We're bidding on a tender from a city transport authority, and I'd like you to start on the machine: a robot that sweeps and scrubs the hard floors of station halls by itself, with passengers about. They can't fill their night cleaning shifts. The floors carry grit and small litter as well as spills, so it has to deal with both in one pass and leave the floor dry enough to walk on. The tender asks for at least 450 mm of scrubbed width, 1,500 m² an hour and two hours on a charge, with at least 35 litres of clean water aboard and nobody topping it up in that time. It's a 24 V machine, and average draw in work should be about 700 W.

It must pass an 800 mm clear doorway, stay under 900 mm long and 1,200 mm high so people see over it, and weigh under 170 kg dry for the platform lifts. Ramps go up to 6%, with full tanks. One person must be able to push a dead one away: allow 200 N forward, and 400 N down when they lean on it. It docks with stations they already own, which have two horizontal contacts 28 mm apart, centred 416 mm above the floor, and a water coupling at 326 mm, all on the centre line. A stop button, a touch at the front or a missing floor ahead must stop every drive even if the computer has hung. IEC 63327 applies. Their cleaners change brushes and squeegee without tools.

Plan on 1,000 a year. We have a general fabrication and machining shop with welding, coating and assembly, and regular suppliers for castings, mouldings, formed plastics, extrusions, rubber, springs, gears and electronics.

**Design reasoning**

**What two hours in a station asks for**

Output first. A 500 mm path at 1 m/s gives 0.5 × 1 × 3,600 = 1,800 m² an hour, which leaves a sixth for overlap and turns. Two hours at 700 W is 1,400 Wh, and a 24 V, 60 Ah lithium iron phosphate battery holds 1,440. That is enough on paper, with no reserve. I split the 700 W as 300 for the brushes, 220 for suction, 70 for driving and 110 for the rest.

Water decides the layout. At 1 L/min, two hours take 120 litres, which weigh nearly as much as the machine. So the water is used again: about 40 L clean and 30 L dirty, with a return pump that draws above the sludge and sends the water through two cartridge filters standing in the clean tank. The load is then 70 kg.

**Brushes that also sweep**

Disc brushes scrub well but push litter aside. I choose two counter-rotating rollers, 95 mm in diameter and 500 long, with their axes 168 apart and a 58 mm wide bin between them. Two side brushes feed them from the edges.

The deck presses on the floor with 265 N in daily work and 450 N at the heaviest setting. At a friction of 0.3, one roller asks 225 × 0.3 × 0.0475 = 3.2 N m. A 1.27 N m motor through a 14:42 toothed belt gives 3.8 N m before losses, about 3.6 after them, at up to 1,000 rpm.

A single 200 mm arm would tilt the deck: 5 mm of brush wear would put the two rollers 5 / 200 × 168 = 4.2 mm apart in height. Two parallel links, 46 mm apart, keep it level. A self-locking 1,000 N actuator lifts the 175 N deck. It hangs from a plate that two 7.6 N/mm springs hold down, so pressure is set by running past touch-down: 30 N preload plus 15 N/mm. Over a crest the plate can rise 30 mm. The floor then carries about 175 + 30 + 15.2 × 30 = 660 N, and I size the deck pieces for that.

**Where the wheels can go**

Wheels beside the deck would block the only way out for rollers and bin, which is sideways. I put them behind it, at 472 mm track, with one 75 mm caster in front. The price is tightness: the deck passes the axle frame by 4.4 mm, and the squeegee, close behind the wheels, can swing only 5° each way.

On a 6% ramp at 220 kg the slope takes 129 N, rolling at 2% takes 43 N, and the blades take about 76 N (95 N at 0.8), so 250 N in all. Two 200 mm hub motors rated at 18 N m push 2 × 18 / 0.1 = 360 N. Each has a spring-applied brake and a release lever behind the side door, so a dead machine rolls.

The squeegee is 692 mm wide, 96 more than the rollers on each side. It trails on an arm with its own actuator and spring plate. Two small casters limit the blades' bend to 3 mm.

**Carrying 70 kg of water over electronics**

A 6 mm steel floor plate, 226 mm up, is the backbone. At that thickness its M4 to M6 holes have enough thread to take units directly, where a tube frame would need a bracket for each. A 5 mm nose plate below it carries caster and side brushes. Battery, drivers, pumps and blower stand on the floor plate. A 3 mm shelf above carries the tanks, and a stainless guard covers the main electronics against drips. The relay and fuse boxes outside it are splash-proof types.

The tanks are rotationally moulded polyethylene, 6 mm thick. They vary by about 1%, so they stand between lugs and frames with 4 mm of play under foam pads. The blower can draw 13 kPa in the dirty tank: 0.396 × 0.387 m × 13,000 is 2 kN on its back wall, hence 12 mm deep grooves across front and back. Whether they keep it from creeping inward is to be tested; if not, a relief valve must limit the vacuum. A floating ball shuts off the suction when the tank is full.

The handle is a 22 × 1.5 mm stainless tube on two solid 22 mm stays. A person leaning with 400 N acts 280 mm behind the nearest bolts, so 112 N m, half in each stay: 56,000 × 11 / 10,970 = 56 MPa at the bolt hole. Leaning to one side at worst doubles that to 112 MPa, and 304 yields at about 205. Solid bar also lets the bolts be drawn tight. From there the load runs through 5 mm plates, the top frame and two side frames into the floor plate.

**Making a thousand**

The covers are large, and at this volume injection tools for them are hard to justify. I use 3 mm vacuum-formed ABS, trimmed by router. The body is split where it is widest, so both halves taper off their tools. The hood has a scoop for the lower camera that would lock it on one tool, so its face and top are formed separately and bonded.

Frames and brackets are laser-cut and bent sheet: mostly S235 with powder coat inside, 304 in the deck and squeegee, where everything is wet. Drive shafts, idler pins and brush hubs are turned. Motors, actuators, pumps, filters, sensors and drivers are bought. The base controller board is our own.

**Stopping without the computer**

A safety relay reads both contacts of the stop button, the pressure edge round the nose and two floor sensors ahead of the caster. It drops two contactors in series, either of which cuts all drives and lets the wheel brakes fall. The computer stays on. A 5 × 25 mm steel bar backs the pressure edge. The 24 V trunk is 16 mm² behind an 80 A fuse. Leads to deck and lifts hang in loops with slack for the travel, and the squeegee has a stretch hose.

**Putting it together, and getting back in**

Weld and coat the chassis, then add wheels, side brush motors and sensors. The deck is built on a bench and pinned to its links, followed by the squeegee arm and both lifts. Next come the lower bay, shelf, tanks, top frame and pipes, then doors and covers. In use, the lid opens 85° to the tanks and filters, and the side doors open to the deck. Changing the battery is slower: the lower back shell must come off before it slides out to the left.

**Against the brief**

- Doorway: met. It is 692 mm wide, for 800 clear; a swung squeegee reaches about 355 mm to one side.
- Length and height: met. The length is 812 mm to the squeegee's casters, and at most about 845 mm with the squeegee raised and swung, under 900; the height is 1,086 mm over the stop button, under 1,200.
- Dry mass: estimated at 145 kg before cables and hoses, or 150 kg with the 80 Ah battery, which leaves 20 of the 170 for them and the open changes; to be weighed.
- Scrubbed width: met, 494 mm over the bristles, where 450 is asked.
- Output: about 1,800 m²/h on a straight run; the average in a hall is to be tested.
- 24 V: met. The 700 W draw and two hours are missed on these sums at 1 m/s: 43 N of rolling and 76 N at the blades take 119 W at the wheels, not 70, so the draw is about 750 W before motor losses, and the battery covers 1.9 h at most when new. The brushes' 300 W also hold to about 760 rpm at most, less what the side brushes take: at 1,000 rpm the rollers alone take 265 × 0.3 × 0.0475 × 105 = 396 W. An 80 Ah battery, some 5 kg heavier, gives 1,920 / 750 = 2.6 h on the same sum, and slower rollers, at 630 rpm or less and to be tried for cleaning, must bring the draw to 700 W. Strap, shelf and lift towers leave no room for a larger case, so whether 80 Ah fits the present one is to be checked.
- Clean water: met, about 40 L against 35. Two hours without a refill depends on the recycling and is to be tested.
- Litter and spills in one pass, and a dry floor: to be tested, especially in tight turns, where 5° of swing may leave water outside the blades.
- Ramp: motor thrust is enough; grip on wet tiles is to be tested.
- Handle loads: the stays are well inside their strength; the whole path down to the floor plate is to be tested. Pushing a dead machine is marginal: the self-locking lifts stay where they stopped, and with both down, 43 N of rolling, 76 N at the blades and 265 × 0.3 = 80 N at the brushes make 199 N on the level, without the drag of the geared wheel motors, so the 200 N is likely missed. At the heaviest deck setting the brushes alone take 450 × 0.3 = 135 N, and the 200 N is missed. Both lifts need a hand crank that turns from outside the covers, since they stand under the tank shelf; that leaves 43 N and the motors' drag, to be measured. Down a 6% ramp 129 − 43 = 86 N would then carry it off, so the brakes must open only while a grip on the handle is held. How the crank reaches both lifts, and the grip both brakes, has still to be worked out.
- Docking: heights and spacing met, contacts at 416 mm and coupling at 326 mm. The squeegee's casters reach 13 mm further back than the contacts, and about 30 mm when raised, so whether the station clears them is to be tested; otherwise contacts and coupling must stand further out.
- Stopping: met in that both contactors drop without the computer, but missed at an edge at full speed. The floor sensors look down 70 mm ahead of the caster's contact, and stopping from 1 m/s in that length takes 1 / (2 × 0.07) = 7 m/s², more than two braked rear wheels can give. Longer-range floor sensors, up in the front shell where the bumper does not hide the floor, must look ahead by the whole stopping length, to be measured with full tanks on wet tiles down a 6% ramp. The drives' precharge lead goes round both contactors, and on the battery's own supply it would stay live after a stop. The controller board therefore feeds it from the safety relay's output, so that a stop cuts it too. That the lead is too weak to run a drive, should the board fail, is to be tested.
- IEC 63327: to be tested. A touch cuts the drives, but from 1 m/s the machine pushes on for more than 70 mm, and the edge is only 8 mm thick. A safety-rated scanner must slow it near people, to a speed worked out from the measured stopping length. A touch at the front is missed at the squeegee's ends: the squeegee stands 28 mm wider than the pressure edge on each side, so only the distance sensors guard it there. Each end needs a pressure edge on the same relay, unplugged by hand. What carries it beyond the bending blades, and how its lead follows the swing, has still to be worked out.
- Changing without tools: met for rollers and squeegee, not yet shown for the side brushes. The rollers have lever screws, and the squeegee as a whole has two star knobs. Socket screws in its blades and side brushes would need a key, so each blade has five knurled thumb screws, and each side brush one knurled knob, reached from below. The side brushes turn opposite ways, and one of them would turn its knob loose, so three pins drive each brush: at the motor's peak of 3 N m they take 3 / 0.018 / 3 = 56 N each. That knobs and thumb screws stay tight in work is to be tested. So is whether a hand can reach and turn the side brushes' knobs, which end 30 mm above the floor, under a nose that clears it by 44 mm. Failing that, they need a snap-on hub.

The model that follows doesn't have the changes that are still open: the 80 Ah battery and slower rollers, the lifts' hand crank, the brake grip, the longer-range floor sensors, the safety-rated scanner and the squeegee's edges. All must be made before its release. Without four of them people could be hurt: the floor sensors, the scanner, the squeegee's edges and the brake grip.

design.py (build123d, millimetres) builds the pieces and their assembly, and ends with product, the parts list, where each made piece names the folder of its shop programs. Its other words: bodies: what moves as one, the first standing still; joins: how the copies of a body hold; joints: a tree, each at 0 in the pose drawn; stops: copies that meet at the end of a range; loops: pins that close a linkage; couples: gears, screws, belts and cables; followers: pushed along until they touch; rolls: how it runs on the floor; springs: their two ends; cables: drawn only; order: each copy with the way it comes from, and how far; show: about six seconds of the product at work; along: threaded on before the wire is fixed; carries: the load of its use; yearly: how many are made in a year; spec: the ratings, loads, sizes and flows of such a product; drives: what moves each axis; tools: tool points with their payload. Part 1 of 5:

FILE: design.py
import functools
import math
from bisect import bisect

from build123d import *


# ---------------------------------------------------------------- the skin
WALL = 3  # vacuum-formed ABS
SEAM = 0.8  # gap between two covers
GLUE = 0.1  # bond line under blocks, brackets and strips
AXIS_Y = 20  # bearings round the body are taken from here
# height, half width, front, back, fullness of the front half, fullness of the back half
BODY_ROWS = [(200, 294.5, -368, 389, 2.5, 4.5), (445, 286.5, -358, 380, 2.4, 4.1), (645, 277.5, -336, 370, 2.25, 3.7),
             (790, 266, -311, 358, 2.2, 3.45), (900, 250, -289, 343, 2.2, 3.25), (1060, 224, -254, 313, 2.2, 3.05)]
BODY_DRAFT = 0.028  # both shells narrow away from their seam
FOOT_Z = 220  # lower edge of the body, roof of the lidar slot
SPLIT_Y = -96  # upright seam in each flank, where the body is widest
HOOD_SEAM = [(-380, 622), (-90, 845), (50, 914), (190, 953), (380, 986)]  # seen from the side: line, curve, line
BACK_SEAM = [(-120, 472), (167, 472), (213, 512), (270, 551), (410, 617)]  # between the two back shells
ARCH = [(42, 500), (52, 580), (82, 672), (160, 784), (250, 850), (380, 898)]  # middle of the hose groove
ARCH_W, ARCH_DEPTH, HOSE_D = 42, 34, 30
ARCH_SHORT = 20  # the groove's middle line stops this far short of the ends of ARCH, so that 27 mm of shell hold the panel under it at each end
SCOOP_TOP, SCOOP_KNEE, SCOOP_END, SCOOP_DEPTH, SCOOP_HALF = 894, 858, 675, 44, 126
CAMERA_Z, REAR_CAMERA_Z, LOW_CAMERA_Z = 938, 709, 878
WINDOW_W, WINDOW_H, WINDOW_R, BEZEL = 57, 26, 5, 3  # a light bezel lies round the upper window
PORT_Z, PORT_W, PORT_H, PORT_SCREW_X = 945, 120, 48, 75  # socket of the hand charger, with a screw to each side
CHARGE_Z, CHARGE_W, CHARGE_H = 416, 94, 55  # docking contacts
DISH_Z, DISH_HALF, DISH_R, DISH_DEPTH, NOZZLE_Z = 320, 148, 42, 14, 326  # dish round the filling nozzle
POD_X, POD_Z, SIDE_POD_Y, FLUSH_POD_Y, POD_HOLE = 125, 502, -183, -32, 16
SONAR_X, SONAR_Z, SONAR_D = 103, 457, 18  # in the back
TOP_Z, TOP_Y, TOP_RISE, TOP_SAG, TOP_CROWN = 1064, 30, 0.085, 0.00036, 0.00012  # the top face, highest near the back
LID_SHAPE = (188, -175, 255, 2.5, 2.45, -25, 0)  # half width, front, back, fullness of each half, widest line, draft
OPENING_SHAPE = (165, -148, 226, 2.5, 2.45, -25, 0)  # under the lid
RIM_SHAPE = (199, -186, 266, 2.5, 2.45, -25, 0)  # the hood's face is bonded to its top along this line
LID_TILT, SEAT_Z, LID_GAP, LID_H = 4, 1027, 1.5, 33
SEAT = Plane((0, AXIS_Y, SEAT_Z), (1, 0, 0), (0, -math.sin(math.radians(LID_TILT)), math.cos(math.radians(LID_TILT))))
LAMP_Y, PANEL_HOLE = -210, 22
BUFFER_X, BUFFER_Y = 104, -143  # on the seat
HANDLE_D, STAY_X, STAY_SLOPE, STAY_Y, STAY_Z = 22, 180, 18, 226, 991  # where a stay leaves the hood
BASE_Z, BASE_TOP, BASE_DRAFT, NOSE_END, TAIL_START = 44, 198, 2, -193, 168
NOSE_PLAN = (310, -392, 1500, 105)  # half width, tip, radius of the face, radius of the corners
TAIL_PLAN = (306, 404, 900, 165)  # the cover over the squeegee
TAIL_Z, TAIL_NECK, TAIL_TOP, TAIL_ARCH_Y, TAIL_ARCH_Z = 25, 24, 218, 254, 130
TAIL_SLOT_W, TAIL_SLOT_Z = 104, 204  # opening in the middle of its neck
BAND_Z, BAND_H, BUMPER_H, BUMPER_T = 153, 23, 24, 8
SLOT_Y, SLOT_HALF, SLOT_WING = -296, 97, (260, -186)  # the wall behind the lidar
LIDAR_Y, LIDAR_D = -334, 36


def ease(v):
    v = min(max(v, 0), 1)
    return v * v * (3 - 2 * v)


def ramp(v, r):
    """max(v, 0), its knee rounded over r to each side."""
    return max(v, 0) if abs(v) >= r else (v + r) ** 2 / (4 * r)


def body_row(z):
    k = min(max(bisect([r[0] for r in BODY_ROWS], z) - 1, 0), len(BODY_ROWS) - 2)
    p, a, b, q = BODY_ROWS[max(k - 1, 0)], BODY_ROWS[k], BODY_ROWS[k + 1], BODY_ROWS[min(k + 2, len(BODY_ROWS) - 1)]
    h, t = b[0] - a[0], (z - a[0]) / (b[0] - a[0])
    return [a[i] + (b[i] - a[i]) * t * t * (3 - 2 * t) + h * t * (1 - t) * ((1 - t) * (b[i] - p[i]) / (b[0] - p[0]) - t * (q[i] - a[i]) / (q[0] - a[0]))
            for i in range(1, 6)] + [SPLIT_Y, BODY_DRAFT]


def reach(shape, t):
    """Radius of a plan at the bearing t: 0 is ahead, 90 is +x, 180 astern."""
    half, front, back, full_front, full_back, widest, draft = shape
    s, c = abs(math.sin(math.radians(t))), math.cos(math.radians(t))

    def beyond(r):
        y = AXIS_Y - r * c - widest
        depth, n = (widest - front, full_front) if y < 0 else (back - widest, full_back)
        return ((r * s / (half - draft * (math.hypot(y, 14) - 14))) ** n + (abs(y) / depth) ** n) ** (1 / n) - 1
    r = 300
    for _ in range(5):
        r -= (off := beyond(r)) * 0.01 / (beyond(r + 0.01) - off)
    return r


def polar(t, r, z):
    return Vector(r * math.sin(math.radians(t)), AXIS_Y - r * math.cos(math.radians(t)), z)


def bearing(p):
    return math.degrees(math.atan2(p.X, AXIS_Y - p.Y))


def plain(t, z):
    return polar(t, reach(body_row(z), t), z)


def scooped(t, z):
    """The hood: a scoop under the brow lets the lower camera see the floor."""
    p = plain(t, z)
    ceiling = ramp(SCOOP_TOP - z, 9) * SCOOP_DEPTH / (SCOOP_TOP - SCOOP_KNEE)
    back = SCOOP_DEPTH * (max(z - SCOOP_END, 0) / (SCOOP_KNEE - SCOOP_END)) ** 1.6
    depth = max(ceiling - ramp(ceiling - back, 16), 0) if z > SCOOP_END + 60 else back
    half = SCOOP_HALF + 6 - 0.0009 * max(SCOOP_TOP - z, 0) ** 2
    return p + Vector(0, depth * ease((half - abs(p.X)) / 42) * (p.Y < 0), 0)


def dished(t, z):
    """The lower back: it swells a little under its seam, and has a dish round the filling nozzle."""
    p = plain(t, z)
    swell = 7 * ease((555 - z - 0.001 * p.X ** 2) / 45) * ease((p.Y - 150) / 60) * ease((z - 150) / 300)
    dish = DISH_DEPTH * ease((DISH_R + 4 - math.hypot(max(abs(p.X) - DISH_HALF + DISH_R, 0), z - DISH_Z)) / 30) * (p.Y > 0)
    return polar(t, reach(body_row(z), t) + swell, z) - Vector(0, dish, 0)


def normal(surface, t, v):
    return (surface(t + 0.05, v) - surface(t - 0.05, v)).cross(surface(t, v + 0.05) - surface(t, v - 0.05)).normalized()


def under(surface, t, z, depth):
    """The point at height z that lies so deep under the surface."""
    at = z
    for _ in range(4 if depth else 0):
        at = z + depth * normal(surface, t, at).Z
    p = surface(t, at) - normal(surface, t, at) * depth
    return Vector(p.X, p.Y, z)


def solve(f, low, high):
    rising = f(high) > f(low)
    for _ in range(40):
        middle = (low + high) / 2
        low, high = (low, middle) if (f(middle) > 0) == rising else (middle, high)
    return low


def at_x(x, z, back=False):
    t = solve(lambda t: plain(t, z).X - abs(x), *((90, 180) if back else (0, 64)))
    return math.copysign(t, x)


def at_y(y, z, side=1):
    return side * solve(lambda t: plain(t, z).Y - y, 0, 180)


def on_skin(t, z, depth=0.0, surface=plain, turn=0):
    """A plane on the skin: z points out, y up the wall, then turned about z."""
    n = normal(surface, t, z)
    return Location(Plane(surface(t, z) - n * depth, Vector(0, 0, 1).cross(n), n)) * Rot(0, 0, turn)


def depth_of(p, surface=plain):
    return (surface(bearing(p), p.Z) - p).dot(normal(surface, bearing(p), p.Z))


def bonded(place, corners, surface=plain):
    """The place, shifted along its z until these corners lie on the inside of the shell."""
    return place * Pos(0, 0, min(depth_of((place * Pos(*c)).position, surface) for c in corners) - WALL - GLUE)


def spaced(*stops):
    """Values from stop to stop; a stop is (value, step there)."""
    values = [stops[0][0]]
    while values[-1] < stops[-1][0] - 1e-6:
        k = min(bisect([s[0] for s in stops], values[-1]) - 1, len(stops) - 2)
        (a, p), (b, q) = stops[k], stops[k + 1]
        values.append(values[-1] + p + (q - p) * (values[-1] - a) / (b - a))
    return values


def curve(points, closed=False):
    return Edge.make_spline(points, periodic=closed, parameters=list(range(len(points) + closed)))


@functools.cache
def sector(part, depth):
    """The solid behind one of the three body shells."""
    surface, middle, angles, heights = {
        "front": (plain, 0, spaced((0, 4), (48, 4), (76, 2)), spaced((FOOT_Z - 20, 60), (860, 60))),
        "upper back": (plain, 180, spaced((0, 4), (90, 4), (122, 2)), spaced((450, 50), (1000, 50))),
        "lower back": (dished, 180, spaced((0, 2.5), (12, 1.2), (26, 1.2), (60, 3), (90, 4), (118, 2)),
                       spaced((FOOT_Z - 20, 16), (265, 7), (375, 7), (430, 14), (620, 14)))}[part]
    if not depth:
        heights = [heights[0] + 2, *heights[1:-1], heights[-1] - 2]
    wires = []
    for z in heights:
        points = [under(surface, middle + t, z, depth) for t in [-a for a in angles[:0:-1]] + angles]
        wires.append(Wire([curve(points), Edge.make_line(points[-1], points[0])]))
    return Solid.make_loft(wires)


def top_z(p):
    return TOP_Z + TOP_RISE * (p.Y - TOP_Y) - TOP_SAG * (p.Y - TOP_Y) ** 2 - TOP_CROWN * p.X ** 2


def on_top(t, r):
    return polar(t, r, top_z(polar(t, r, 0)))


def on_seat(t, r, lift=0.0):
    p = polar(t, r, 0)
    return polar(t, r, SEAT_Z + (p.Y - AXIS_Y) * math.tan(math.radians(LID_TILT)) + lift / math.cos(math.radians(LID_TILT)))


def blend(a, corner, b, count, full=0.55):
    """Points from a to b on a curve that cuts the corner; a is left out."""
    c, d = a + (corner - a) * full, b + (corner - b) * full
    return [a * (1 - u) ** 3 + c * (3 * u * (1 - u) ** 2) + d * (3 * u * u * (1 - u)) + b * u ** 3 for u in [k / count for k in range(1, count + 1)]]


def hood_wall(t):
    """Up the wall, over the brow and across the rim."""
    edge = reach(LID_SHAPE, t) + LID_GAP
    corner = plain(t, solve(lambda z: z - top_z(plain(t, z)), 950, 1100))
    rim = (corner - polar(t, 0, corner.Z)).length
    wall = [scooped(t, z) for z in spaced((630, 26), (780, 18), (840, 6), (902, 6), (925, 10))]
    knee = corner.Z - 32 - 22 * math.sin(math.radians(t)) ** 2
    wall += [plain(t, wall[-1].Z + (knee - wall[-1].Z) * u) for u in (0.14, 0.32, 0.52, 0.72, 0.88, 1)]
    land = max(rim - 24, edge + 11)
    brow = blend(wall[-1], corner, on_top(t, land), 8, 0.5)
    return wall + brow + [on_top(t, land + (edge + 8 - land) * u) for u in (0.2, 0.45, 0.7, 0.88, 1)]


def hood_meridian(t):
    """On from the rim, down into the lid's seat."""
    edge, wall = reach(LID_SHAPE, t) + LID_GAP, hood_wall(t)
    top = on_top(t, edge + 2)
    root = on_seat(t, edge + 1)
    down = (root - top).normalized()
    lip = blend(wall[-1], top, top + down * 6, 4)
    drop = [lip[-1] + (root - down * 4 - lip[-1]) * u for u in (0.25, 0.75, 1)]
    return wall + lip + drop + blend(drop[-1], root, on_seat(t, edge - 3), 4) + [on_seat(t, edge - 4)]


def lid_meridian(t):
    """Up the skirt, round the edge and across the crown to the flat that carries the screen."""
    edge = reach(LID_SHAPE, t)
    top = on_top(t, edge - 2)
    foot = top + (on_seat(t, 0.05) - on_seat(t, 0) - SEAT.z_dir) * (SEAT.to_local_coords(top).Z + 6)
    up = (top - foot).normalized()
    knee, flat = on_seat(t, edge * 0.85, LID_H + 3), on_seat(t, edge * 0.74, LID_H + 3)
    lip = blend(top - up * 7, top, top + (knee - top).normalized() * 7, 5)
    return [foot, (foot + top - up * 7) / 2, top - up * 7, *lip, *blend(lip[-1], knee, flat, 6, 0.67), on_seat(t, edge * 0.73, LID_H + 3)]


@functools.cache
def cap(meridian, depth, count, crowding):
    """A solid lofted round these meridians, which crowd ahead; they end on a flat that has the seat's slope."""
    level, sections = SEAT.z_dir if meridian is lid_meridian else Vector(0, 0, 1), []
    for u in [math.pi * (2 * k / count - 1) for k in range(count)]:
        line, a, b = (meridian(math.degrees(u - crowding * math.sin(u)) + step) for step in (0, 0.05, -0.05))
        last, points = len(line) - 1, []
        for k in range(last + 1):
            before, after = line[k] - line[max(k - 1, 0)], line[min(k + 1, last)] - line[k]
            way = before.normalized() + after.normalized() if 0 < k < last else before + after
            n = SEAT.z_dir if k == last else (a[k] - b[k]).cross(way).normalized() * (2 / way.length if k else 1)
            if k == 0:  # the open end stays flat, and the room runs on past it
                n = n - way * ((n.dot(level) - 1 / WALL) / way.dot(level))
            points.append(line[k] - n * depth)
        sections.append(Wire([Edge.make_bspline(points, [0, 0, 0, *range(last - 1), last - 2, last - 2, last - 2], 3)]))
    skin = Shell.make_loft([*sections, sections[0]])
    return Solid(Shell([*skin.faces(), *(Face(Wire([e])) for e in skin.edges() if e.is_closed)])).fix()


def hood_body(depth=0):
    return cap(hood_meridian, depth, 96, 0.6)


def lid_body(depth=0):
    return cap(lid_meridian, depth, 40, 0)


def seam_line(points, shift=0.0):
    """A seam seen from the side (y, z), moved upward by shift."""
    p = [Vector(y, z + shift) for y, z in points]
    if points is HOOD_SEAM:
        return [Edge.make_line(*p[:2]), Edge.make_spline(p[1:4], [p[1] - p[0], p[4] - p[3]]), Edge.make_line(*p[3:])]
    knee = Edge.make_tangent_arc(p[1] - Vector(6, 0), (1, 0), p[1] + Vector(4, 2))
    return [Edge.make_line(p[0], knee @ 0), knee, Edge.make_spline([knee @ 1, p[2], p[3]], [knee % 1, p[4] - p[3]]), Edge.make_line(*p[3:])]


def beside_seam(points, above):
    """All that lies above or below a seam, half a gap away from it."""
    edges = seam_line(points, SEAM * (0.55 if above else -0.55))
    a, b, far = edges[0] @ 0, edges[-1] @ 1, 1200 if above else 100
    corners = [b, Vector(b.X, far), Vector(a.X, far), a]
    face = Face(Wire(edges + [Edge.make_line(p, q) for p, q in zip(corners, corners[1:])]))
    return Solid.extrude(Plane.YZ.offset(-400) * face, (800, 0, 0))


def slab(x=(-500, 500), y=(-500, 500), z=(0, 1200)):
    return Solid.make_box(x[1] - x[0], y[1] - y[0], z[1] - z[0], Plane((x[0], y[0], z[0])))


def arch_line(short=0):
    p = [Vector(*v) for v in ARCH]
    bow = Edge.make_spline(p[:-1], [(0.08, 1), p[-1] - p[-2]])
    return Wire([bow.trim(short / bow.length, 1) if short else bow, Edge.make_line(*p[-2:])])


def plan(shape):
    return Face(Wire([curve([polar(t, reach(shape, t), 0) for t in range(-180, 180, 9)], True)]))


def bore(place, d, depth=14):
    """A round hole through a cover, square to the place."""
    return Solid.make_cylinder(d / 2, 2 * depth, Plane(place).offset(-depth))


def window(place, w, h, r, depth=16):
    with BuildPart() as tool:
        with BuildSketch(Plane(place)):
            RectangleRounded(w, h, r)
        extrude(amount=depth, both=True)
    return tool.part


# Where things sit on the skin
SIDES = (1, -1)
FRONT_PODS = [on_skin(at_x(s * POD_X, POD_Z), POD_Z) for s in SIDES]
SIDE_PODS = [on_skin(at_y(SIDE_POD_Y, POD_Z + 4, s), POD_Z + 4, turn=90) for s in SIDES]
FLUSH_PODS = [on_skin(at_y(FLUSH_POD_Y, POD_Z + 4, s), POD_Z + 4, turn=90) for s in SIDES]
SONARS = [on_skin(at_x(s * SONAR_X, SONAR_Z, True), SONAR_Z, surface=dished) for s in SIDES]
UPPER_CAMERA, LOW_CAMERA, REAR_CAMERA = on_skin(0, CAMERA_Z), on_skin(0, LOW_CAMERA_Z, surface=scooped), on_skin(180, REAR_CAMERA_Z)
PORT, CHARGE, NOZZLE = on_skin(180, PORT_Z), on_skin(180, CHARGE_Z, surface=dished), on_skin(180, NOZZLE_Z, surface=dished)
PORT_SCREWS = [on_skin(at_x(s * PORT_SCREW_X, PORT_Z, True), PORT_Z) for s in SIDES]
LAMP = Location(on_top(0, AXIS_Y - LAMP_Y), (math.degrees(math.atan(TOP_RISE - 2 * TOP_SAG * (LAMP_Y - TOP_Y))), 0, 0))
STAYS = [Location((s * STAY_X, STAY_Y, STAY_Z), (STAY_SLOPE - 90, 0, 0)) for s in SIDES]  # z along the handle's stay, outward
# Screws along the seams: places on the skin, x along the block toward the cover that it is glued to
SCREW_D, SCREW_HOLE, SCREW_IN = 3.5, 4.2, 12


def seam_z(points, t, shift):
    line = [e @ (k / 20) for e in seam_line(points) for k in range(20)]
    def height(y):
        k = min(max(bisect([p.X for p in line], y), 1), len(line) - 1)
        return line[k - 1].Y + (line[k].Y - line[k - 1].Y) * (y - line[k - 1].X) / (line[k].X - line[k - 1].X)
    return solve(lambda z: z - height(plain(t, z).Y), 400, 1050) + shift


def across_seam(t, z, surface, turn):
    """Like on_skin, but lying along the chord that the block spans."""
    place = Plane(on_skin(t, z, surface=surface, turn=turn))
    a, b = (surface(bearing(p), p.Z) for p in (place.origin - place.x_dir * 8, place.origin + place.x_dir * 26))
    way = (b - a).normalized()
    return Location(Plane(a + way * 8, way, way.cross(place.y_dir)))


def seam_screws(points, angles, shift, surface, turn):
    return [across_seam(s * t, seam_z(points, t, shift), surface, turn) for t in angles for s in (SIDES if t < 180 else (1,))]


HOOD_SCREWS = seam_screws(HOOD_SEAM, (77, 116, 161), -SCREW_IN - 1, plain, 90)
FLANK_SCREWS = {z: [across_seam(at_y(SPLIT_Y + SCREW_IN, z, s), z, plain, 90 + 90 * s) for s in SIDES] for z in (262, 458, 488, 660)}
BACK_SCREWS = seam_screws(BACK_SEAM, (147, 180), -SCREW_IN, dished, 90) + [across_seam(at_y(150, 460, s), 460, dished, 90) for s in SIDES]
UPPER_SCREWS = HOOD_SCREWS + FLANK_SCREWS[488] + FLANK_SCREWS[660]
LOWER_SCREWS = BACK_SCREWS + FLANK_SCREWS[262] + FLANK_SCREWS[458]
# Drilled holes of each cover: (place, diameter)
FRONT_HOLES = [(p, POD_HOLE) for p in FRONT_PODS + SIDE_PODS]
UPPER_HOLES = [(p, SCREW_HOLE) for p in UPPER_SCREWS] + [(p, POD_HOLE) for p in FLUSH_PODS] + [(p, 4.5) for p in PORT_SCREWS]
LOWER_HOLES = [(p, SCREW_HOLE) for p in LOWER_SCREWS] + [(p, SONAR_D) for p in SONARS] + [(NOZZLE, 12)] + [(CHARGE * Pos(s * 24, 0), 14) for s in SIDES]
SEAT_SCREWS = [Location(SEAT) * Pos(s * x, y - AXIS_Y) for x, y in ((60, -156), (78, 223)) for s in SIDES]
SEAT_HOLES = [(p, 4.5) for p in SEAT_SCREWS]


def make_front_shell():
    with BuildPart() as shell:
        add(sector("front", 0))
        add(slab(y=(-500, SPLIT_Y - SEAM / 2), z=(FOOT_Z, 900)) & beside_seam(HOOD_SEAM, False), mode=Mode.INTERSECT)
        add(sector("front", WALL), mode=Mode.SUBTRACT)
        add([bore(*hole) for hole in FRONT_HOLES], mode=Mode.SUBTRACT)
    return shell.part


def make_upper_back_shell():
    with BuildSketch(Plane.YZ) as groove:
        SlotArc(arch_line(ARCH_SHORT), ARCH_W)
    with BuildPart() as shell:
        add(sector("upper back", 0))
        add(slab(y=(SPLIT_Y + SEAM / 2, 500)) & beside_seam(HOOD_SEAM, False) & beside_seam(BACK_SEAM, True), mode=Mode.INTERSECT)
        add(sector("upper back", WALL), mode=Mode.SUBTRACT)
        extrude(groove.sketch, amount=400, both=True, mode=Mode.SUBTRACT)
        add([window(REAR_CAMERA, WINDOW_W, WINDOW_H, WINDOW_R), window(PORT, PORT_W - 30, PORT_H - 18, 12), *(bore(*hole) for hole in UPPER_HOLES)],
            mode=Mode.SUBTRACT)
    return shell.part


def make_lower_back_shell():
    with BuildPart() as shell:
        add(sector("lower back", 0))
        add(slab(y=(SPLIT_Y + SEAM / 2, 500), z=(FOOT_Z, 900)) & beside_seam(BACK_SEAM, False), mode=Mode.INTERSECT)
        add(sector("lower back", WALL), mode=Mode.SUBTRACT)
        add([bore(*hole) for hole in LOWER_HOLES], mode=Mode.SUBTRACT)
    return shell.part


@functools.cache
def hood_shell():
    return (hood_body() - hood_body(WALL)) & beside_seam(HOOD_SEAM, True)


def face_zone(grow):
    """What the hood's face takes of the hood: all ahead of the seam and outside the lid's rim."""
    with BuildPart() as zone:
        with BuildSketch(Plane.XY.offset(SEAT_Z - 30)) as upper:
            with Locations((0, SPLIT_Y + grow)):
                Rectangle(800, 400, align=(Align.CENTER, Align.MAX))
            add(plan((RIM_SHAPE[0] - grow, RIM_SHAPE[1] + grow, *RIM_SHAPE[2:])), mode=Mode.SUBTRACT)
            fillet([v for v in upper.vertices() if abs(v.X) < 300 and v.Y > SPLIT_Y - 1], 5 + grow)
        extrude(amount=100, dir=(0, 0, 1))
        add(slab((-400, 400), (SPLIT_Y + grow - 400, SPLIT_Y + grow), (500, SEAT_Z - 30)))
    return zone.part


def make_hood_face():
    with BuildPart() as face:
        add(hood_shell())
        add(face_zone(-0.06), mode=Mode.INTERSECT)
        add([window(p, WINDOW_W + 2 * grow, WINDOW_H + 2 * grow, WINDOW_R + grow, 9) for p, grow in ((UPPER_CAMERA, BEZEL), (LOW_CAMERA, 0))]
            + [bore(LAMP, PANEL_HOLE, 6)], mode=Mode.SUBTRACT)
    return face.part


# The hood's two halves are bonded in a jig: their edges are trimmed 0.5 short, a strip backs the seam in each flank and a bead of adhesive the seam round
# the lid, and the joint is filled and sanded before it is painted. It is drawn closed
STRIP_W, STRIP_T, STRIP_Z = 28, 1.5, (880, 980)


def make_hood_strip(side):
    sections = []
    for z in range(STRIP_Z[0], STRIP_Z[1] + 1, 25):
        angles = [at_y(SPLIT_Y + STRIP_W * k / 6, z, side) for k in range(-3, 4)]
        outer, inner = ([under(plain, t, z, WALL + GLUE + d) for t in angles] for d in (0, STRIP_T))
        sections.append(Wire([curve(outer), Edge.make_line(outer[-1], inner[-1]), curve(inner[::-1]), Edge.make_line(inner[0], outer[0])]))
    with BuildPart() as strip_:
        add(Solid.make_loft(sections))
    return strip_.part


def make_hood_top():
    with BuildPart() as top:
        add(hood_shell())
        add(face_zone(0.06), mode=Mode.SUBTRACT)
        with BuildSketch(Plane.XY.offset(SEAT_Z - 22)):
            add(plan(OPENING_SHAPE))
            with Locations((0, 222)):  # room for the hinge
                RectangleRounded(100, 50, 6)
        extrude(amount=60, dir=(0, 0, 1), mode=Mode.SUBTRACT)
        add([bore(p, d, 6) for p, d in SEAT_HOLES] + [bore(p, HANDLE_D + 3, 45) for p in STAYS], mode=Mode.SUBTRACT)
    return top.part


LID = Location(SEAT) * Pos(0, 0, 3)  # underside of the lid, on its buffers
PULL_Y, PULL_W, PULL_L = -123, 60, 22  # flush pull in the lid
SCREEN_Y, SCREEN_W, SCREEN_L, STOP_Y = -25, 230, 150, 110  # on the lid; the screen is a 10.1 inch panel


def make_lid():
    with BuildPart() as lid:
        add(lid_body().moved(LID.inverse()))
        add(lid_body(WALL).moved(LID.inverse()), mode=Mode.SUBTRACT)
        split(bisect_by=Plane.XY)
        add(window(Pos(0, SCREEN_Y, LID_H), SCREEN_W - 10, SCREEN_L - 10, 6, 8), mode=Mode.SUBTRACT)
        add(window(Pos(0, PULL_Y, LID_H), PULL_W, PULL_L, 6, 8), mode=Mode.SUBTRACT)
        add(bore(Pos(0, STOP_Y, LID_H), PANEL_HOLE, 8), mode=Mode.SUBTRACT)
    return lid.part


def base_plan(shape, inset, end):
    """Plan of the nose or the tail: straight flanks, round corners and a bowed face."""
    half, tip, bow, corner = shape
    way = math.copysign(1, tip)
    shoulder = tip - way * (bow - math.sqrt((bow - inset) ** 2 - (half - inset) ** 2))
    with BuildSketch() as outline:
        with BuildLine():
            x = way * (half - inset)
            ThreePointArc((x, shoulder), (0, tip - way * inset), (-x, shoulder))
            Polyline((-x, shoulder), (-x, end), (x, end), (x, shoulder))
        make_face()
        fillet([v for v in outline.vertices() if abs(v.Y - shoulder) < 0.01], corner - inset)
    return outline.sketch


@functools.cache
def nose_body(depth=0.0):
    with BuildPart() as nose:
        with BuildSketch(Plane.XY.offset(BASE_Z - 20)):
            add(base_plan(NOSE_PLAN, depth - 0.7, NOSE_END + 70))
        extrude(amount=BASE_TOP - BASE_Z + 20 - depth, taper=BASE_DRAFT)
        fillet(nose.edges().group_by(Axis.Z)[-1].filter_by_position(Axis.Y, -500, NOSE_END + 50), 34 - depth)
    return nose.part


@functools.cache
def tail_body(depth=0.0):
    with BuildPart() as tail:
        with BuildSketch(Plane.XY.offset(TAIL_Z - 20)):
            add(base_plan(TAIL_PLAN, depth, TAIL_START - 70))
        extrude(amount=BASE_TOP - TAIL_Z + 20 - depth, taper=BASE_DRAFT)
        fillet(tail.edges().group_by(Axis.Z)[-1].filter_by_position(Axis.Y, TAIL_START - 50, 500), 14 - depth)
        with BuildSketch(Plane.XY.offset(BASE_TOP - depth)):
            add(base_plan(TAIL_PLAN, TAIL_NECK + depth + 2, TAIL_START - 50))
        neck = extrude(amount=TAIL_TOP - BASE_TOP + 12 + 2 * depth, taper=BASE_DRAFT, mode=Mode.PRIVATE)
        add(neck)
        root = [e for e in tail.edges() if abs(e.center().Z - BASE_TOP + depth) < 0.01 and e.center().Y > TAIL_START - 30 and neck.distance_to(e @ 0.5) < 0.01]
        fillet(root, 3 + depth)
    return tail.part


# Leads of the light band and the bumper edge pass through the left flank
NOSE_HOLES = [(Location((NOSE_PLAN[0] + 0.7 - (z - BASE_Z + 20) * math.tan(math.radians(BASE_DRAFT)), NOSE_END - 33, z), (0, 90 - BASE_DRAFT, 0)), 6)
              for z in (BAND_Z + 7, BASE_Z + 16)]


def make_nose_cover():
    with BuildPart() as nose:
        add(nose_body())
        add(nose_body(WALL), mode=Mode.SUBTRACT)
        add(slab(y=(-500, NOSE_END), z=(BASE_Z, 300)), mode=Mode.INTERSECT)
        with BuildSketch(Plane.XY.offset(BASE_TOP - 12)) as notch:  # it lies against the slot's wall, and round the lidar
            half = [(SLOT_WING[0] + 22, SLOT_WING[1] + 14), (SLOT_HALF + 1, SLOT_Y - 10), (34, SLOT_Y - 10), (34, LIDAR_Y - 32)]
            Polygon(*half, *[(-x, y) for x, y in half[::-1]], align=None)
            fillet(notch.vertices().group_by(Axis.Y)[0], 12)
            fillet([v for v in notch.vertices() if abs(abs(v.X) - SLOT_HALF - 1) < 0.01], 10)
        extrude(amount=20, dir=(0, 0, 1), mode=Mode.SUBTRACT)
        add([bore(p, d, 8) for p, d in NOSE_HOLES], mode=Mode.SUBTRACT)
    return nose.part


def make_tail_cover():
    with BuildPart() as tail:
        add(tail_body())
        add(tail_body(WALL), mode=Mode.SUBTRACT)
        add(slab(y=(TAIL_START, 500), z=(TAIL_Z, TAIL_TOP)), mode=Mode.INTERSECT)
        with BuildSketch(Plane.YZ):  # the arch over the squeegee
            with Locations((TAIL_ARCH_Y, TAIL_ARCH_Z)):
                RectangleRounded(300, 200, 25, align=(Align.MIN, Align.MAX))
        extrude(amount=400, both=True, mode=Mode.SUBTRACT)
        add(window(at(0, TAIL_PLAN[1] - TAIL_NECK, TAIL_SLOT_Z + 20, Y), TAIL_SLOT_W, 40, 8), mode=Mode.SUBTRACT)
        drill(TAIL_SCREWS, CLEAR[4], WALL + 1)
    return tail.part


def make_light_band():
    with BuildPart() as band:
        add(nose_body(-1.6))
        add(nose_body(-GLUE), mode=Mode.SUBTRACT)
        add(slab(y=(-500, NOSE_END), z=(BAND_Z, BAND_Z + BAND_H)), mode=Mode.INTERSECT)
    return band.part


def make_bumper_edge():
    with BuildPart() as edge:
        for z, h, proud, r in ((BASE_Z + 9, BUMPER_H - 9, BUMPER_T, 6), (BASE_Z, 8, BUMPER_T - 1, 3.5)):
            with BuildPart(mode=Mode.PRIVATE) as rib:
                with BuildSketch(Plane.XY.offset(z)):
                    add(base_plan(NOSE_PLAN, -proud, NOSE_END + 30))
                extrude(amount=h)
                fillet(rib.edges().filter_by(Plane.XY).filter_by_position(Axis.Y, -500, NOSE_END + 20), r)
            add(rib.part)
        with BuildSketch(Plane.XY.offset(BASE_Z + 4)):
            add(base_plan(NOSE_PLAN, -3, NOSE_END + 30))
        extrude(amount=12)
        add([nose_body(-GLUE), slab(y=(NOSE_END, 0))], mode=Mode.SUBTRACT)
    return edge.part


@functools.cache
def arch_stations(count):
    """Planes square to the hose groove, evenly along it: x across the groove, y out of the skin."""
    line = arch_line()
    end = solve(lambda u: (line @ u).X - body_row((line @ u).Y)[2], 0.8, 1)
    side = [line @ (end * (1 - (1 - k / 30) ** 2.5)) for k in range(30)]
    half = [plain(at_y(p.X, p.Y), p.Y) for p in side]
    path = Edge.make_spline([*half, plain(180, (line @ end).Y), *(Vector(-p.X, p.Y, p.Z) for p in half[::-1])])
    planes = []
    for k in range(count + 1):
        p, way = path @ (k / count), path % (k / count)
        planes.append(Plane(p, normal(plain, bearing(p), p.Z).cross(way), way))
    return planes


def make_hose_channel():
    inner, lip, top = ARCH_W / 2 + 3, ARCH_W / 2 + 11, WALL + GLUE + 0.05
    half = [(lip, top), (lip, top + 2), (inner + 2, top + 2), (inner + 2, ARCH_DEPTH - 8), (inner - 8, ARCH_DEPTH + 2)]
    inside = [(inner - 9, ARCH_DEPTH), (inner, ARCH_DEPTH - 9), (inner, top)]
    outline = half + [(-w, d) for w, d in half[::-1]] + [(-w, d) for w, d in inside[::-1]] + inside
    stations = list(arch_stations(40))
    stations = [stations[0].offset(-24), *stations, stations[-1].offset(24)]
    sections = []
    for plane in stations:
        sections.append(Wire.make_polygon([plane.from_local_coords((w, -d + (depth_of(plane.from_local_coords((w, 0))) if d < 10 else 0)))
                                           for w, d in outline]))
    with BuildPart() as channel:
        add(Solid.make_loft(sections))
    return channel.part


HOSE_CUFFS, HOSE_DEPTH = (100, 150, 200), ARCH_DEPTH - HOSE_D / 2 - 1.62
HOSE_CLIPS = [Location(Plane(p.from_local_coords((0, -HOSE_DEPTH)), p.x_dir, p.y_dir)) for p in [arch_stations(300)[k] for k in HOSE_CUFFS]]


def make_hose_clip():
    with BuildPart() as clip:
        with BuildSketch(Plane.XZ):
            Circle(HOSE_D / 2 + 1.5)
            with Locations((0, -HOSE_D / 2)):
                Rectangle(14, 3)
            Circle(HOSE_D / 2 + 0.04, mode=Mode.SUBTRACT)
            Rectangle(HOSE_D - 4, HOSE_D, align=(Align.CENTER, Align.MIN), mode=Mode.SUBTRACT)
        extrude(amount=5, both=True)
    return clip.part


def make_drain_hose():
    """Ribbed, with three smooth cuffs."""
    stations, depth = arch_stations(300), HOSE_DEPTH
    cuffs = [k for middle in HOSE_CUFFS for k in range(middle - 5, middle + 6)]
    rings = [Wire.make_circle(HOSE_D / 2 - (1.6 if k % 2 and k not in cuffs else 0), Plane(p.from_local_coords((0, -depth)), p.x_dir, p.z_dir))
             for k, p in enumerate(stations)]
    with BuildPart() as hose:
        add(Solid.make_loft(rings[4:-4], ruled=True))
    return hose.part


# ---------------------------------------------------------------- sheet, holes and standard parts
X, Y, Z = Vector(1, 0, 0), Vector(0, 1, 0), Vector(0, 0, 1)
HERE, UP = [Location()], (Align.CENTER, Align.CENTER, Align.MIN)
CLEAR = {3: 3.4, 4: 4.5, 5: 5.5, 6: 6.6, 8: 9}
PITCH = {3: 0.5, 4: 0.7, 5: 0.8, 6: 1, 8: 1.25}
HEADS = {"button": {3: (5.7, 1.65), 4: (7.6, 2.2), 5: (9.5, 2.75), 6: (10.5, 3.3), 3.5: (6.6, 2.9)}, "cap": {5: (8.5, 5), 8: (13, 8)}}
PIN_D, PIN_HOLE, BUSH_D, CHEEK_T, LINK_T = 10, 10.2, 12, 5, 3
LINK_PLAY, FLANGE_T = 1, 1  # sideways, on each side of a link; a bush's flange or a thrust washer
PIN_FLOAT = 0.6  # under a link pin's head and under its clip, for the scatter of welded cheeks and bent links
PIN_GRIP = CHEEK_T + LINK_PLAY + FLANGE_T + LINK_T + 2 * PIN_FLOAT
CLEVIS_HALF, CLEVIS_L, CLEVIS_PIN = 16, 30, 22
EYE_GRIP = 2 * CLEVIS_HALF + 0.6  # with room for the scatter of the bends


def at(x, y, z, way=Z):
    """A place whose z points this way; a screw put there has its head on that side."""
    return Location(Plane((x, y, z), Y if abs(Vector(way).X) > 0.9 else X, way))


def grid(xs, ys):
    return [(x, y) for x in xs for y in ys]


def circle(count, d, start=0):
    return [(d / 2 * math.cos(math.radians(a)), d / 2 * math.sin(math.radians(a))) for a in [start + 360 * k / count for k in range(count)]]


def drill(places, d, deep=12, above=1):
    """Holes from each place along its -z."""
    add([Solid.make_cylinder(d / 2, deep + above, Plane(p).offset(-deep)) for p in places], mode=Mode.SUBTRACT)


def rod(d, z0, z1, x=0, y=0, mode=Mode.ADD):
    with Locations((x, y, z0)):
        Cylinder(d / 2, z1 - z0, align=UP, mode=mode)


def block(x, y, z, r=0, mode=Mode.ADD):
    with BuildPart(mode=Mode.PRIVATE) as box:
        add(slab(x, y, z))
        if r:
            fillet(box.edges().filter_by(Axis.Z), r)
    add(box.part, mode=mode)


def outline(points, radius=0):
    """A flat shape; a third number rounds that corner differently."""
    edges, corners = [], []
    for k, point in enumerate(points):
        p, a, b = (Vector(*points[i % len(points)][:2]) for i in (k, k - 1, k + 1))
        r, u, v = point[2] if len(point) > 2 else radius, (a - p).normalized(), (b - p).normalized()
        half = math.radians(u.get_angle(v)) / 2
        corners.append((p + u * (r / math.tan(half)), p + (u + v).normalized() * (r / math.sin(half) - r), p + v * (r / math.tan(half)), r))
    for (a, m, b, r), following in zip(corners, corners[1:] + corners[:1]):
        edges += [Edge.make_three_point_arc(a, m, b)] if r else []
        edges += [Edge.make_line(b, following[0])] if (b - following[0]).length > 1e-6 else []
    face = Face(Wire(edges))
    return face if face.normal_at().Z > 0 else -face


def mirrored(half):
    return half + [(-p[0], *p[1:]) for p in half[::-1]]


def bent(line, t, r=None):
    """The section of a sheet whose middle runs through these points, with the inner radius r at each bend."""
    p, r, sides = [Vector(*v) for v in line], r or t, []
    ways = [(b - a).normalized() for a, b in zip(p, p[1:])]
    for s in SIDES:
        side = []
        for k, point in enumerate(p):
            u, v = ways[max(k - 1, 0)], ways[min(k, len(ways) - 1)]
            corner = point + Z.cross(u + v) * (s * t / 2 / (1 + u.dot(v)))
            side.append((corner.X, corner.Y, 0 if k in (0, len(ways)) else r if u.cross(v).Z * s > 0 else r + t))
        sides.append(side)
    return outline(sides[0] + sides[1][::-1])


def prism(face, plane, start, end, mode=Mode.ADD):
    """Extrudes a flat shape from start to end along the plane's normal."""
    with BuildSketch(plane.offset(start), mode=Mode.PRIVATE) as sketch:
        add(face)
    extrude(sketch.sketch, amount=end - start, dir=plane.z_dir, mode=mode)


def spun(profile, mode=Mode.ADD):
    """Revolves a profile (radius, z) about z."""
    with BuildSketch(Plane.XZ, mode=Mode.PRIVATE) as sketch:
        add(outline(profile))
    revolve(sketch.sketch, Axis.Z, mode=mode)


SIDE_VIEW, FRONT_VIEW = Plane.YZ, Plane.XZ  # the front view's normal is -y


def make_screw(d, length, head="button"):
    across, high = HEADS[head][d]
    with BuildPart() as screw:
        crown = [(across / 2, high * 0.2), (across * 0.42, high * 0.62), (across * 0.27, high)] if head == "button" else [(across / 2, high - 0.6),
                (across / 2 - 0.6, high)]
        tip = (0.35, 2.8) if d == SCREW_D else (d * 0.4, d * 0.1)
        spun([(0, -length), (tip[0], -length), (d / 2, tip[1] - length), (d / 2, 0), (across / 2, 0), *crown, (0, high)])
        with BuildSketch(Plane.XY.offset(high)):
            RegularPolygon(d * (0.3 if head == "button" else 0.39), 6, major_radius=False)
        extrude(amount=-0.55 * high, mode=Mode.SUBTRACT)
    return screw.part


def make_set_screw(d, length):
    with BuildPart() as screw:
        spun([(0, -length), (d * 0.38, -length), (d / 2, d * 0.12 - length), (d / 2, 0), (0, 0)])
        with BuildSketch():
            RegularPolygon(d / 4, 6, major_radius=False)
        extrude(amount=-0.4 * length, mode=Mode.SUBTRACT)
    return screw.part


def make_nut(d, flats, high, collar=0):
    with BuildPart() as nut:
        with BuildSketch():
            RegularPolygon(flats / 2, 6, major_radius=False)
        extrude(amount=high)
        rod(flats * 0.92, 0, high + collar)
        rod(d, 0, high + collar, mode=Mode.SUBTRACT)
    return nut.part


def behind(screws, grip):
    """Places of the nuts on these screws."""
    return [p * Pos(0, 0, -grip) * Rot(180, 0, 0) for p in screws]


def make_ring(inner, outer, high):
    with BuildPart() as ring:
        rod(outer, 0, high)
        rod(inner, 0, high, mode=Mode.SUBTRACT)
    return ring.part


def make_dowel(d, length):
    with BuildPart() as pin:
        rod(d, 0, length)
        chamfer(pin.edges().filter_by(GeomType.CIRCLE), d / 10)
    return pin.part


CLIPS = {10: (8, 16, 1), 6: (5, 11, 0.7)}  # DIN 6799 for each pin: groove, outside, thickness


def make_clevis_pin(d, grip):
    groove, _, t = CLIPS[d]
    r, end = d / 2 - 0.02, -grip - t - 2.5
    with BuildPart() as pin:
        spun([(0, end), (r - 0.6, end), (r, end + 0.6), (r, -grip - t - 0.15), (groove / 2, -grip - t - 0.15), (groove / 2, -grip - 0.1), (r, -grip - 0.1),
              (r, 0), (d * 0.7, 0), (d * 0.7, 2), (d * 0.6, 3), (0, 3)])
    return pin.part


def make_clip(d):
    groove, outside, t = CLIPS[d]
    with BuildPart() as clip:
        add(make_ring(groove, outside, t))
        block((0, outside), (-groove * 0.43, groove * 0.43), (0, t), mode=Mode.SUBTRACT)
    return clip.part


def clips(pins, grip, d=PIN_D):
    return [p * Pos(0, 0, -grip - CLIPS[d][2] - 0.12) for p in pins]


def make_bush():
    with BuildPart() as bush:
        spun([(PIN_D / 2 + 0.03, -LINK_T), (BUSH_D / 2 + 0.04, -LINK_T), (BUSH_D / 2 + 0.04, 0), (9, 0), (9, FLANGE_T),
              (PIN_D / 2 + 0.03, FLANGE_T)])
    return bush.part


def make_cable_grommet(hole, t):
    r = hole / 2
    with BuildPart() as grommet:
        spun([(r - 2, -t - 1.5, 1), (r + 1, -t - 1.5), (r + 1, -t), (r, -t), (r, 0), (r + 2, 0), (r + 2, 1.5), (r - 2, 1.5, 1)])
    return grommet.part


def make_clevis():
    x = CLEVIS_HALF - LINK_T / 2
    with BuildPart() as clevis:
        prism(bent([(-x, CLEVIS_PIN + 11), (-x, LINK_T / 2), (x, LINK_T / 2), (x, CLEVIS_PIN + 11)], LINK_T), FRONT_VIEW, -CLEVIS_L / 2, CLEVIS_L / 2)
        prism(outline(mirrored([(CLEVIS_L / 2, -1, 0), (CLEVIS_L / 2, CLEVIS_PIN + 11, 9)])), SIDE_VIEW, -20, 20, Mode.INTERSECT)
        drill([at(20, 0, CLEVIS_PIN, X)], PIN_HOLE, 40)
    return clevis.part


# ---------------------------------------------------------------- chassis
FLOOR_Z, FLOOR_T, NOSE_Z, NOSE_T = 226, 6, 100, 5
BAY_Z, SHELF_Z, SHELF_T, TOP_FRAME_Z = FLOOR_Z + FLOOR_T, 402, 3, 806
WHEEL_D, WHEEL_W, WHEEL_X, WHEEL_Y, WHEEL_PCD, WHEEL_SPIGOT = 200, 56, 236, 195, 62, 40  # drive wheels
AXLE_X, AXLE_T, AXLE_Y = 200, 6, 94  # outer face of the axle frame's legs, front face of its web
CASTER_D, CASTER_Y, CASTER_TRAIL, CASTER_HOLES = 75, -315, 25, grid((38, -38), (30, -30))
BRUSH_X, BRUSH_Y, BRUSH_D, BRUSH_TUFTS, GEARMOTOR_PCD = 229, -285, 180, 12, 32
LIFT_UP, LIFT_DOWN = 30, 20  # each actuator's stroke of 50, from touch-down to its two limit switches
CHEEK_X, LINK_Y, LINK_L, LINK_GAP, DECK_PIN_Z = 84, -248, 200, 46, 131
LINK_SLOPE = math.degrees(math.asin(LIFT_UP / 2 / LINK_L))
LINK_Z, LINK_END_Y = DECK_PIN_Z + LIFT_UP / 2, LINK_Y + LINK_L * math.cos(math.radians(LINK_SLOPE))
ARM_Y, ARM_Z, RAM_L, RAM_YS = 120, 128, 195, (-12, 245)  # the squeegee arm's pivot; both actuators, pin to pin, and where they stand
RAM_MOTOR, RAM_WAY = 37, 46  # the actuator's motor beside its tube; the slot for both in the floor plate
TOWER_TOP, TOWER_HALF, TOWER_L, TOWER_T, SPRING_PLATE_T = ARM_Z + RAM_L + CLEVIS_PIN, 63, 54, 3, 4
SPRING_X, SPRING_D, SPRING_WIRE, SPRING_COILS, SPRING_FREE, FLOAT = 38, 23, 2.8, 10, 75, 30  # 7.6 N/mm each
SHOULDER_L, SEAT_D, SPRING_SEAT_T, SLEEVE_SPIGOT = 80, 24, 2, 12
SPRING_L = SHOULDER_L - TOWER_T - 2 * SPRING_SEAT_T
DOOR_X, DOOR_T, DOOR_Y, DOOR_Z, DOOR_KNEE, DOOR_AXIS, HINGE_Z, HINGE_L = 304, 2, (-185, 166), (42, 208), 185, (297, -183), 108, 56
CATCH_X, CATCH_Y, CATCH_Z, POST_T, WING_Y = 277, 148, 150, 4, -191
BATTERY, STRAP_Y, STRAP_GAP, STRAP_PAD = ((-165, 165), (22, 197), (BAY_Z, BAY_Z + 162)), 125, 3.5, (40, 5)  # the foam pads are squeezed by 30%
BATTERY_PLUG_X, LUG = 136, (50, 30, 4)
BEAM_Z, BEAM_H, BEAM_T, BEAM_INSET, BEAM_END, GUSSET_X = 46, 25, 5, 5, -240, 72  # the steel bar behind the bumper edge
FRAME_X, FRAME_T, FRAME_Y, FRAME_TOP = 218, 3, (-114, 2), 882
BRACKET_T, BRACKET_HOLE, BRACKET_LEG, PAD_H = 4, 18, 22, 3
KEEPER_T = 0.8  # steel plates for the magnets, since neither 304 nor ABS is drawn by them

WHEELS = [at(s * AXLE_X, WHEEL_Y, WHEEL_D / 2, X * s) * Rot(0, 0, 45 - 45 * s) for s in SIDES]  # both release levers point up and ahead
WHEEL_SCREWS = [w * Pos(x, y, -AXLE_T) * Rot(180, 0, 0) for w in WHEELS for x, y in circle(4, WHEEL_PCD, 45)]
CASTER = Pos(0, CASTER_Y, 0)
CASTER_SCREWS = [at(x, CASTER_Y + y, NOSE_Z - 3, -Z) for x, y in CASTER_HOLES]
BRUSHES = [Pos(s * BRUSH_X, BRUSH_Y, 0) for s in SIDES]
GEARMOTOR_SCREWS = [b * at(x, y, NOSE_Z, -Z) for b in BRUSHES for x, y in circle(4, GEARMOTOR_PCD, 45)]
DROP_D, DROP_Z = 12, (72, 132)  # two drop sensors look at the floor through the nose plate, ahead of the caster
DROP_SENSORS = [Pos(s * 90, -360, 0) for s in SIDES]
DROP_NUTS = [p * Pos(0, 0, NOSE_Z + NOSE_T) for p in DROP_SENSORS]
LIDAR_PLATE_Y, LIDAR_SCREW_Z = SLOT_Y - 1.5, 213
LIDAR_PLATE_SCREWS = [at(s * 68, LIDAR_PLATE_Y - 3, z, -Y) for s in SIDES for z in (LIDAR_SCREW_Z, 165)]
LIDAR_SCREWS = [at(s * 26, LIDAR_PLATE_Y - 6, LIDAR_SCREW_Z + 1, -Y) for s in SIDES]
TOWERS = [Pos(0, y, 0) for y in RAM_YS]
TOWER_SCREWS = [t * Pos(x, y, BAY_Z + 3) for t in TOWERS for x, y in grid((78, -78), (15, -15))]
SPRING_NUTS = [t * Pos(s * SPRING_X, 0, TOWER_TOP + SPRING_PLATE_T) for t in TOWERS for s in SIDES]
SPRING_SEATS = [p * Pos(0, 0, SPRING_SEAT_T - SHOULDER_L - SPRING_PLATE_T) for p in SPRING_NUTS]  # the springs' lower ends
STRAP_SCREWS = [Pos(x, STRAP_Y + y, BAY_Z + 2) for x, y in grid((181, -181), (18, -18))]
STRAP_PADS = [Pos(s * 120, STRAP_Y, BATTERY[2][1] + STRAP_GAP) for s in SIDES]
# The battery lies between four lugs, and slides out to the left with its strap once the lower back shell is off
BATTERY_LUGS = [Pos(s * x, y, BAY_Z) for x, y in ((125, BATTERY[1][0] - 1 - LUG[2] / 2), (50, BATTERY[1][1] + 1 + LUG[2] / 2)) for s in SIDES]
HINGES = [Pos(s * DOOR_AXIS[0], DOOR_AXIS[1], HINGE_Z + HINGE_L / 2) * Rot(0, 90 - 90 * s, 0) for s in SIDES]
HINGE_HOLES = [(-20, z) for z in (17, -17)]
HINGE_SCREWS = [h * at(x, WING_Y - 1.5 - DOOR_AXIS[1], z, -Y) for h in HINGES for x, z in HINGE_HOLES]
CATCHES = [at(s * CATCH_X, CATCH_Y, CATCH_Z, X * s) for s in SIDES]
DOOR_KEEPERS = [at(s * (DOOR_X - DOOR_T), CATCH_Y - 4, CATCH_Z, X * -s) for s in SIDES]
CATCH_SCREWS = [c * Pos(0, y, 2) for c in CATCHES for y in (16, -16)]
# Units that stand on the floor plate: middle, size; each has two ears across x
UNITS = {"computer": ((-106, -200), (150, 110, 52)), "traction driver": ((-114, -92), (134, 84, 32)), "rear roller driver": ((44, -212), (64, 88, 28)),
         "front roller driver": ((143, -212), (64, 88, 28)), "first contactor": ((3, -98), (36, 40, 58)), "second contactor": ((3, -146), (36, 40, 58)),
         "fuse": ((148, -16), (76, 50, 40)), "motor fuses": ((-148, -16), (76, 50, 40)), "safety relay": ((0, -324), (90, 44, 40))}
UNIT_AT = {name: Pos(*middle, BAY_Z) * Rot(0, 0, 180 * (middle[1] < -150)) for name, (middle, _) in UNITS.items()}
PUMPS, PUMP_L = [Pos(-49, 332, BAY_Z) * Rot(0, 0, 180), Pos(-228, 92, BAY_Z) * Rot(0, 0, 90)], 110  # return and feed
VALVES, VALVE_L = [Pos(x, -56, BAY_Z) * Rot(0, 0, 90) for x in (-250, 250)], 64  # spray and fill
DRAIN_PUMP, DRAIN_PUMP_W = Pos(-158, 245, BAY_Z), 52
TAIL_D, HOSE_OD, DRAIN_TAIL_D, OVERFLOW_TAIL_D = 9, 12, 22, 19  # every water port but the drain's and the overflow's takes one hose, 12 x 8
PUMP_PORTS, VALVE_PORTS = [Pos(36, s * 12, 74) for s in SIDES], [Pos(s * 24, 0, 44) for s in SIDES]
DRAIN_PORTS = [Pos(0, -31, 80), at(-44, -18, 46, -X)]
UNIT_SCREWS = [p * Pos(s * (w / 2 + 7), 0, 2) for p, w in [(UNIT_AT[n], size[0]) for n, (_, size) in UNITS.items()] + [(p, PUMP_L) for p in PUMPS]
               + [(p, VALVE_L) for p in VALVES] + [(DRAIN_PUMP, DRAIN_PUMP_W)] for s in SIDES]
BLOWER, BLOWER_TURN = Pos(152, 283, BAY_Z), 100
EXHAUST = BLOWER * at(-78, 34, 102, -X)
BLOWER_EARS = circle(3, 138, BLOWER_TURN)
BLOWER_SCREWS = [BLOWER * Pos(x, y, 5) for x, y in BLOWER_EARS]
BOARD, BOARD_SIZE, BOARD_HOLES, SPACER_H = Pos(115, -104, BAY_Z + 8), (150, 100, 1.6), grid((69, -69), (44, -44)), 8

BOARD_PLUGS = {"logic": (-67, 8), "motors": (-59, 42), "deck": (67, 24), "squeegee": (67, 7), "bus": (67, -10), "sensors": (67, -24), "screen": (-59, -43),
               "stop": (-47, -43), "precharge": (-43.5, 17.5),
               **{name: (13 * k - 29, 42) for k, name in enumerate(("left brush", "right brush", "feed pump", "return pump", "drain pump", "valve"))},
               **{name: (13 * k - 25, -42) for k, name in enumerate(("contactor", "light band", "lamp", "fill valve"))},
               **{name: (12 * k + 26, -43) for k, name in enumerate(("clean empty", "clean full", "dirty full"))}}
SPACERS = [BOARD * Pos(x, y, -SPACER_H) for x, y in BOARD_HOLES]
GUARD_X, GUARD_Y, GUARD_H, GUARD_T = 214, (-262, -46), 90, 1.5
GUARD_POSTS = [Pos(x, y, BAY_Z) for x, y in grid((GUARD_X - 9, 9 - GUARD_X), (-232, -70))]
GUARD_SCREWS = [p * Pos(0, 0, GUARD_H + GUARD_T) for p in GUARD_POSTS]
LEG_L = 30
LEGS = [Pos(s * 112, -296, 0) * Rot(0, 0, -90) for s in SIDES] + [Pos(200, 218, 0), Pos(-200, 176, 0) * Rot(0, 0, 180)]
LEG_SCREWS = [leg * Pos(-17, 0, BAY_Z + 3) for leg in LEGS[:2]]  # the front legs unscrew, so that the drip guard slides out
SUCTION_WAY, EXHAUST_WAY, SUCTION_WAY_D, WAY_D, WALL_WAY_D = (-150, 325), (50, 317), 58, 32, 26  # holes for hoses and cables, each with a grommet
AIR_WAYS = [Pos(*way, BAY_Z) for way in (SUCTION_WAY, EXHAUST_WAY)]
FLOOR_WAYS = [Pos(x, y, BAY_Z) for x, y in (*grid((234, -234), (-168,)), (-254, -132), *grid((0, 44), (-274,)), (-112, 218), (116, 218))]
WING = Vector(SLOT_WING[0] - 18 - SLOT_HALF, WING_Y - SLOT_Y)
WALL_WAYS = [at(0, SLOT_Y - 1.5, 132,
                -Y)] + [Location(Plane((s * (SLOT_HALF + 0.64 * WING.X), SLOT_Y + 0.64 * WING.Y, 150), z_dir=(s * WING.Y, -WING.X, 0))) * Pos(0, 0, 1.5)
                        for s in SIDES]


def base_bracket(shape, flange_z, inset, u):
    """A bracket inside the nose or the tail: on a flank at y = u[1], or on the bowed face at x = u[0]."""
    half, tip, bow, _ = shape
    way = math.copysign(1, tip)
    if abs(u[0]) == 1:
        n, p = X * u[0], Vector(u[0] * (half - inset), u[1], flange_z)
    else:
        n = Vector(u[0] / bow, way * math.sqrt(1 - (u[0] / bow) ** 2))
        p = Vector(0, tip - way * bow, flange_z) + n * (bow - inset)
    return Location(Plane(p, Z.cross(n), n))


def body_bracket(z, side):
    p = under(plain, at_y(FRAME_Y[0] + 8, z, side), z, WALL)
    n = normal(plain, bearing(p), z)
    n = Vector(n.X, 0, n.Z).normalized()
    return bonded(Location(Plane((p.X, FRAME_Y[0] - BRACKET_T, p.Z), n.cross(Y), n)),
                  [(x, -y, (y - 1) * LEAN) for x, y in grid((12, -12), (2 * BRACKET_T, BRACKET_LEG))])


LEAN = math.tan(math.radians(BASE_DRAFT))
NOSE_BRACKETS = [base_bracket(NOSE_PLAN, NOSE_Z, WALL + GLUE - 0.7 + (NOSE_Z - BASE_Z + 20) * LEAN, u) for u in ((1, -222), (-1, -222), (120, 0), (-120, 0))]
TAIL_BRACKETS = [base_bracket(TAIL_PLAN, FLOOR_Z, TAIL_NECK + 2 + WALL + GLUE + (FLOOR_Z - BASE_TOP + WALL) * LEAN, u)
                 for u in ((1, 190), (-1, 190), (95, 0), (-95, 0))]
SHELL_BRACKETS = [body_bracket(z, s) for z in (350, 720) for s in SIDES]
HOOD_BRACKETS = [body_bracket(862, s) for s in SIDES]
NOSE_SCREWS = [b * at(0, -BRACKET_T, -BRACKET_HOLE, -Y) for b in NOSE_BRACKETS]
TAIL_SCREW_DROP = 15.5
TAIL_SCREW = Pos(0, -TAIL_SCREW_DROP, WALL + GLUE + (TAIL_SCREW_DROP + WALL) * LEAN) * Rot(-BASE_DRAFT, 0, 0)  # through the cover's neck
TAIL_SCREWS = [b * TAIL_SCREW for b in TAIL_BRACKETS]
SHELL_SCREWS = [b * at(0, -BRACKET_T - FRAME_T, -BRACKET_HOLE, -Y) for b in SHELL_BRACKETS + HOOD_BRACKETS]


def make_cover_bracket(hole=4):
    """Its leg is bonded to a cover, and its flange is screwed to the frame. Without that hole it is welded on, and the cover is screwed to its leg."""
    t = BRACKET_T
    with BuildPart() as bracket:
        prism(bent([(-t / 2, -BRACKET_HOLE - 8), (-t / 2, -t / 2), (-BRACKET_LEG, -t / 2 + (BRACKET_LEG - 1) * LEAN)], t), SIDE_VIEW, -12, 12)
        drill([at(0, 0, -BRACKET_HOLE, Y) if hole else TAIL_SCREW], hole or 4)
    return bracket.part


def make_stop_lug():
    long, high, t = LUG
    with BuildPart() as lug:
        prism(outline(mirrored([(long / 2, 0, 1), (long / 2, high, 8)])), FRONT_VIEW, -t / 2, t / 2)
    return lug.part


BOW_CENTRE = Vector(0, NOSE_PLAN[1] + NOSE_PLAN[2])
BOW_TURN = math.degrees(math.asin((NOSE_PLAN[0] - NOSE_PLAN[3]) / (NOSE_PLAN[2] - NOSE_PLAN[3])))  # where the bowed face meets a corner
CORNER_CENTRE = BOW_CENTRE + Vector(0, NOSE_PLAN[3] - NOSE_PLAN[2]).rotate(Axis.Z, BOW_TURN)
GUSSETS = [Pos(s * centre.X, centre.Y) * Rot(0, 0, s * turn) * Pos(0, BEAM_INSET + BEAM_T + 0.04 - r)
           for centre, r, turn in ((BOW_CENTRE, NOSE_PLAN[2], math.degrees(math.asin(GUSSET_X / NOSE_PLAN[2]))), (CORNER_CENTRE, NOSE_PLAN[3], 45))
           for s in SIDES]


def make_bumper_beam():
    """A blow on the bumper edge presses the cover's skirt on to this bar, and goes through the gussets into the nose plate."""
    with BuildPart() as beam:
        prism(base_plan(NOSE_PLAN, BEAM_INSET, BEAM_END), Plane.XY, BEAM_Z, BEAM_Z + BEAM_H)
        prism(base_plan(NOSE_PLAN, BEAM_INSET + BEAM_T, BEAM_END + 10), Plane.XY, BEAM_Z, BEAM_Z + BEAM_H, Mode.SUBTRACT)
    return beam.part


def make_gusset():
    with BuildPart() as gusset:
        prism(outline([(0, BEAM_Z), (8, BEAM_Z), (36, NOSE_Z), (0, NOSE_Z)], 1), SIDE_VIEW, -BEAM_T / 2, BEAM_T / 2)
    return gusset.part
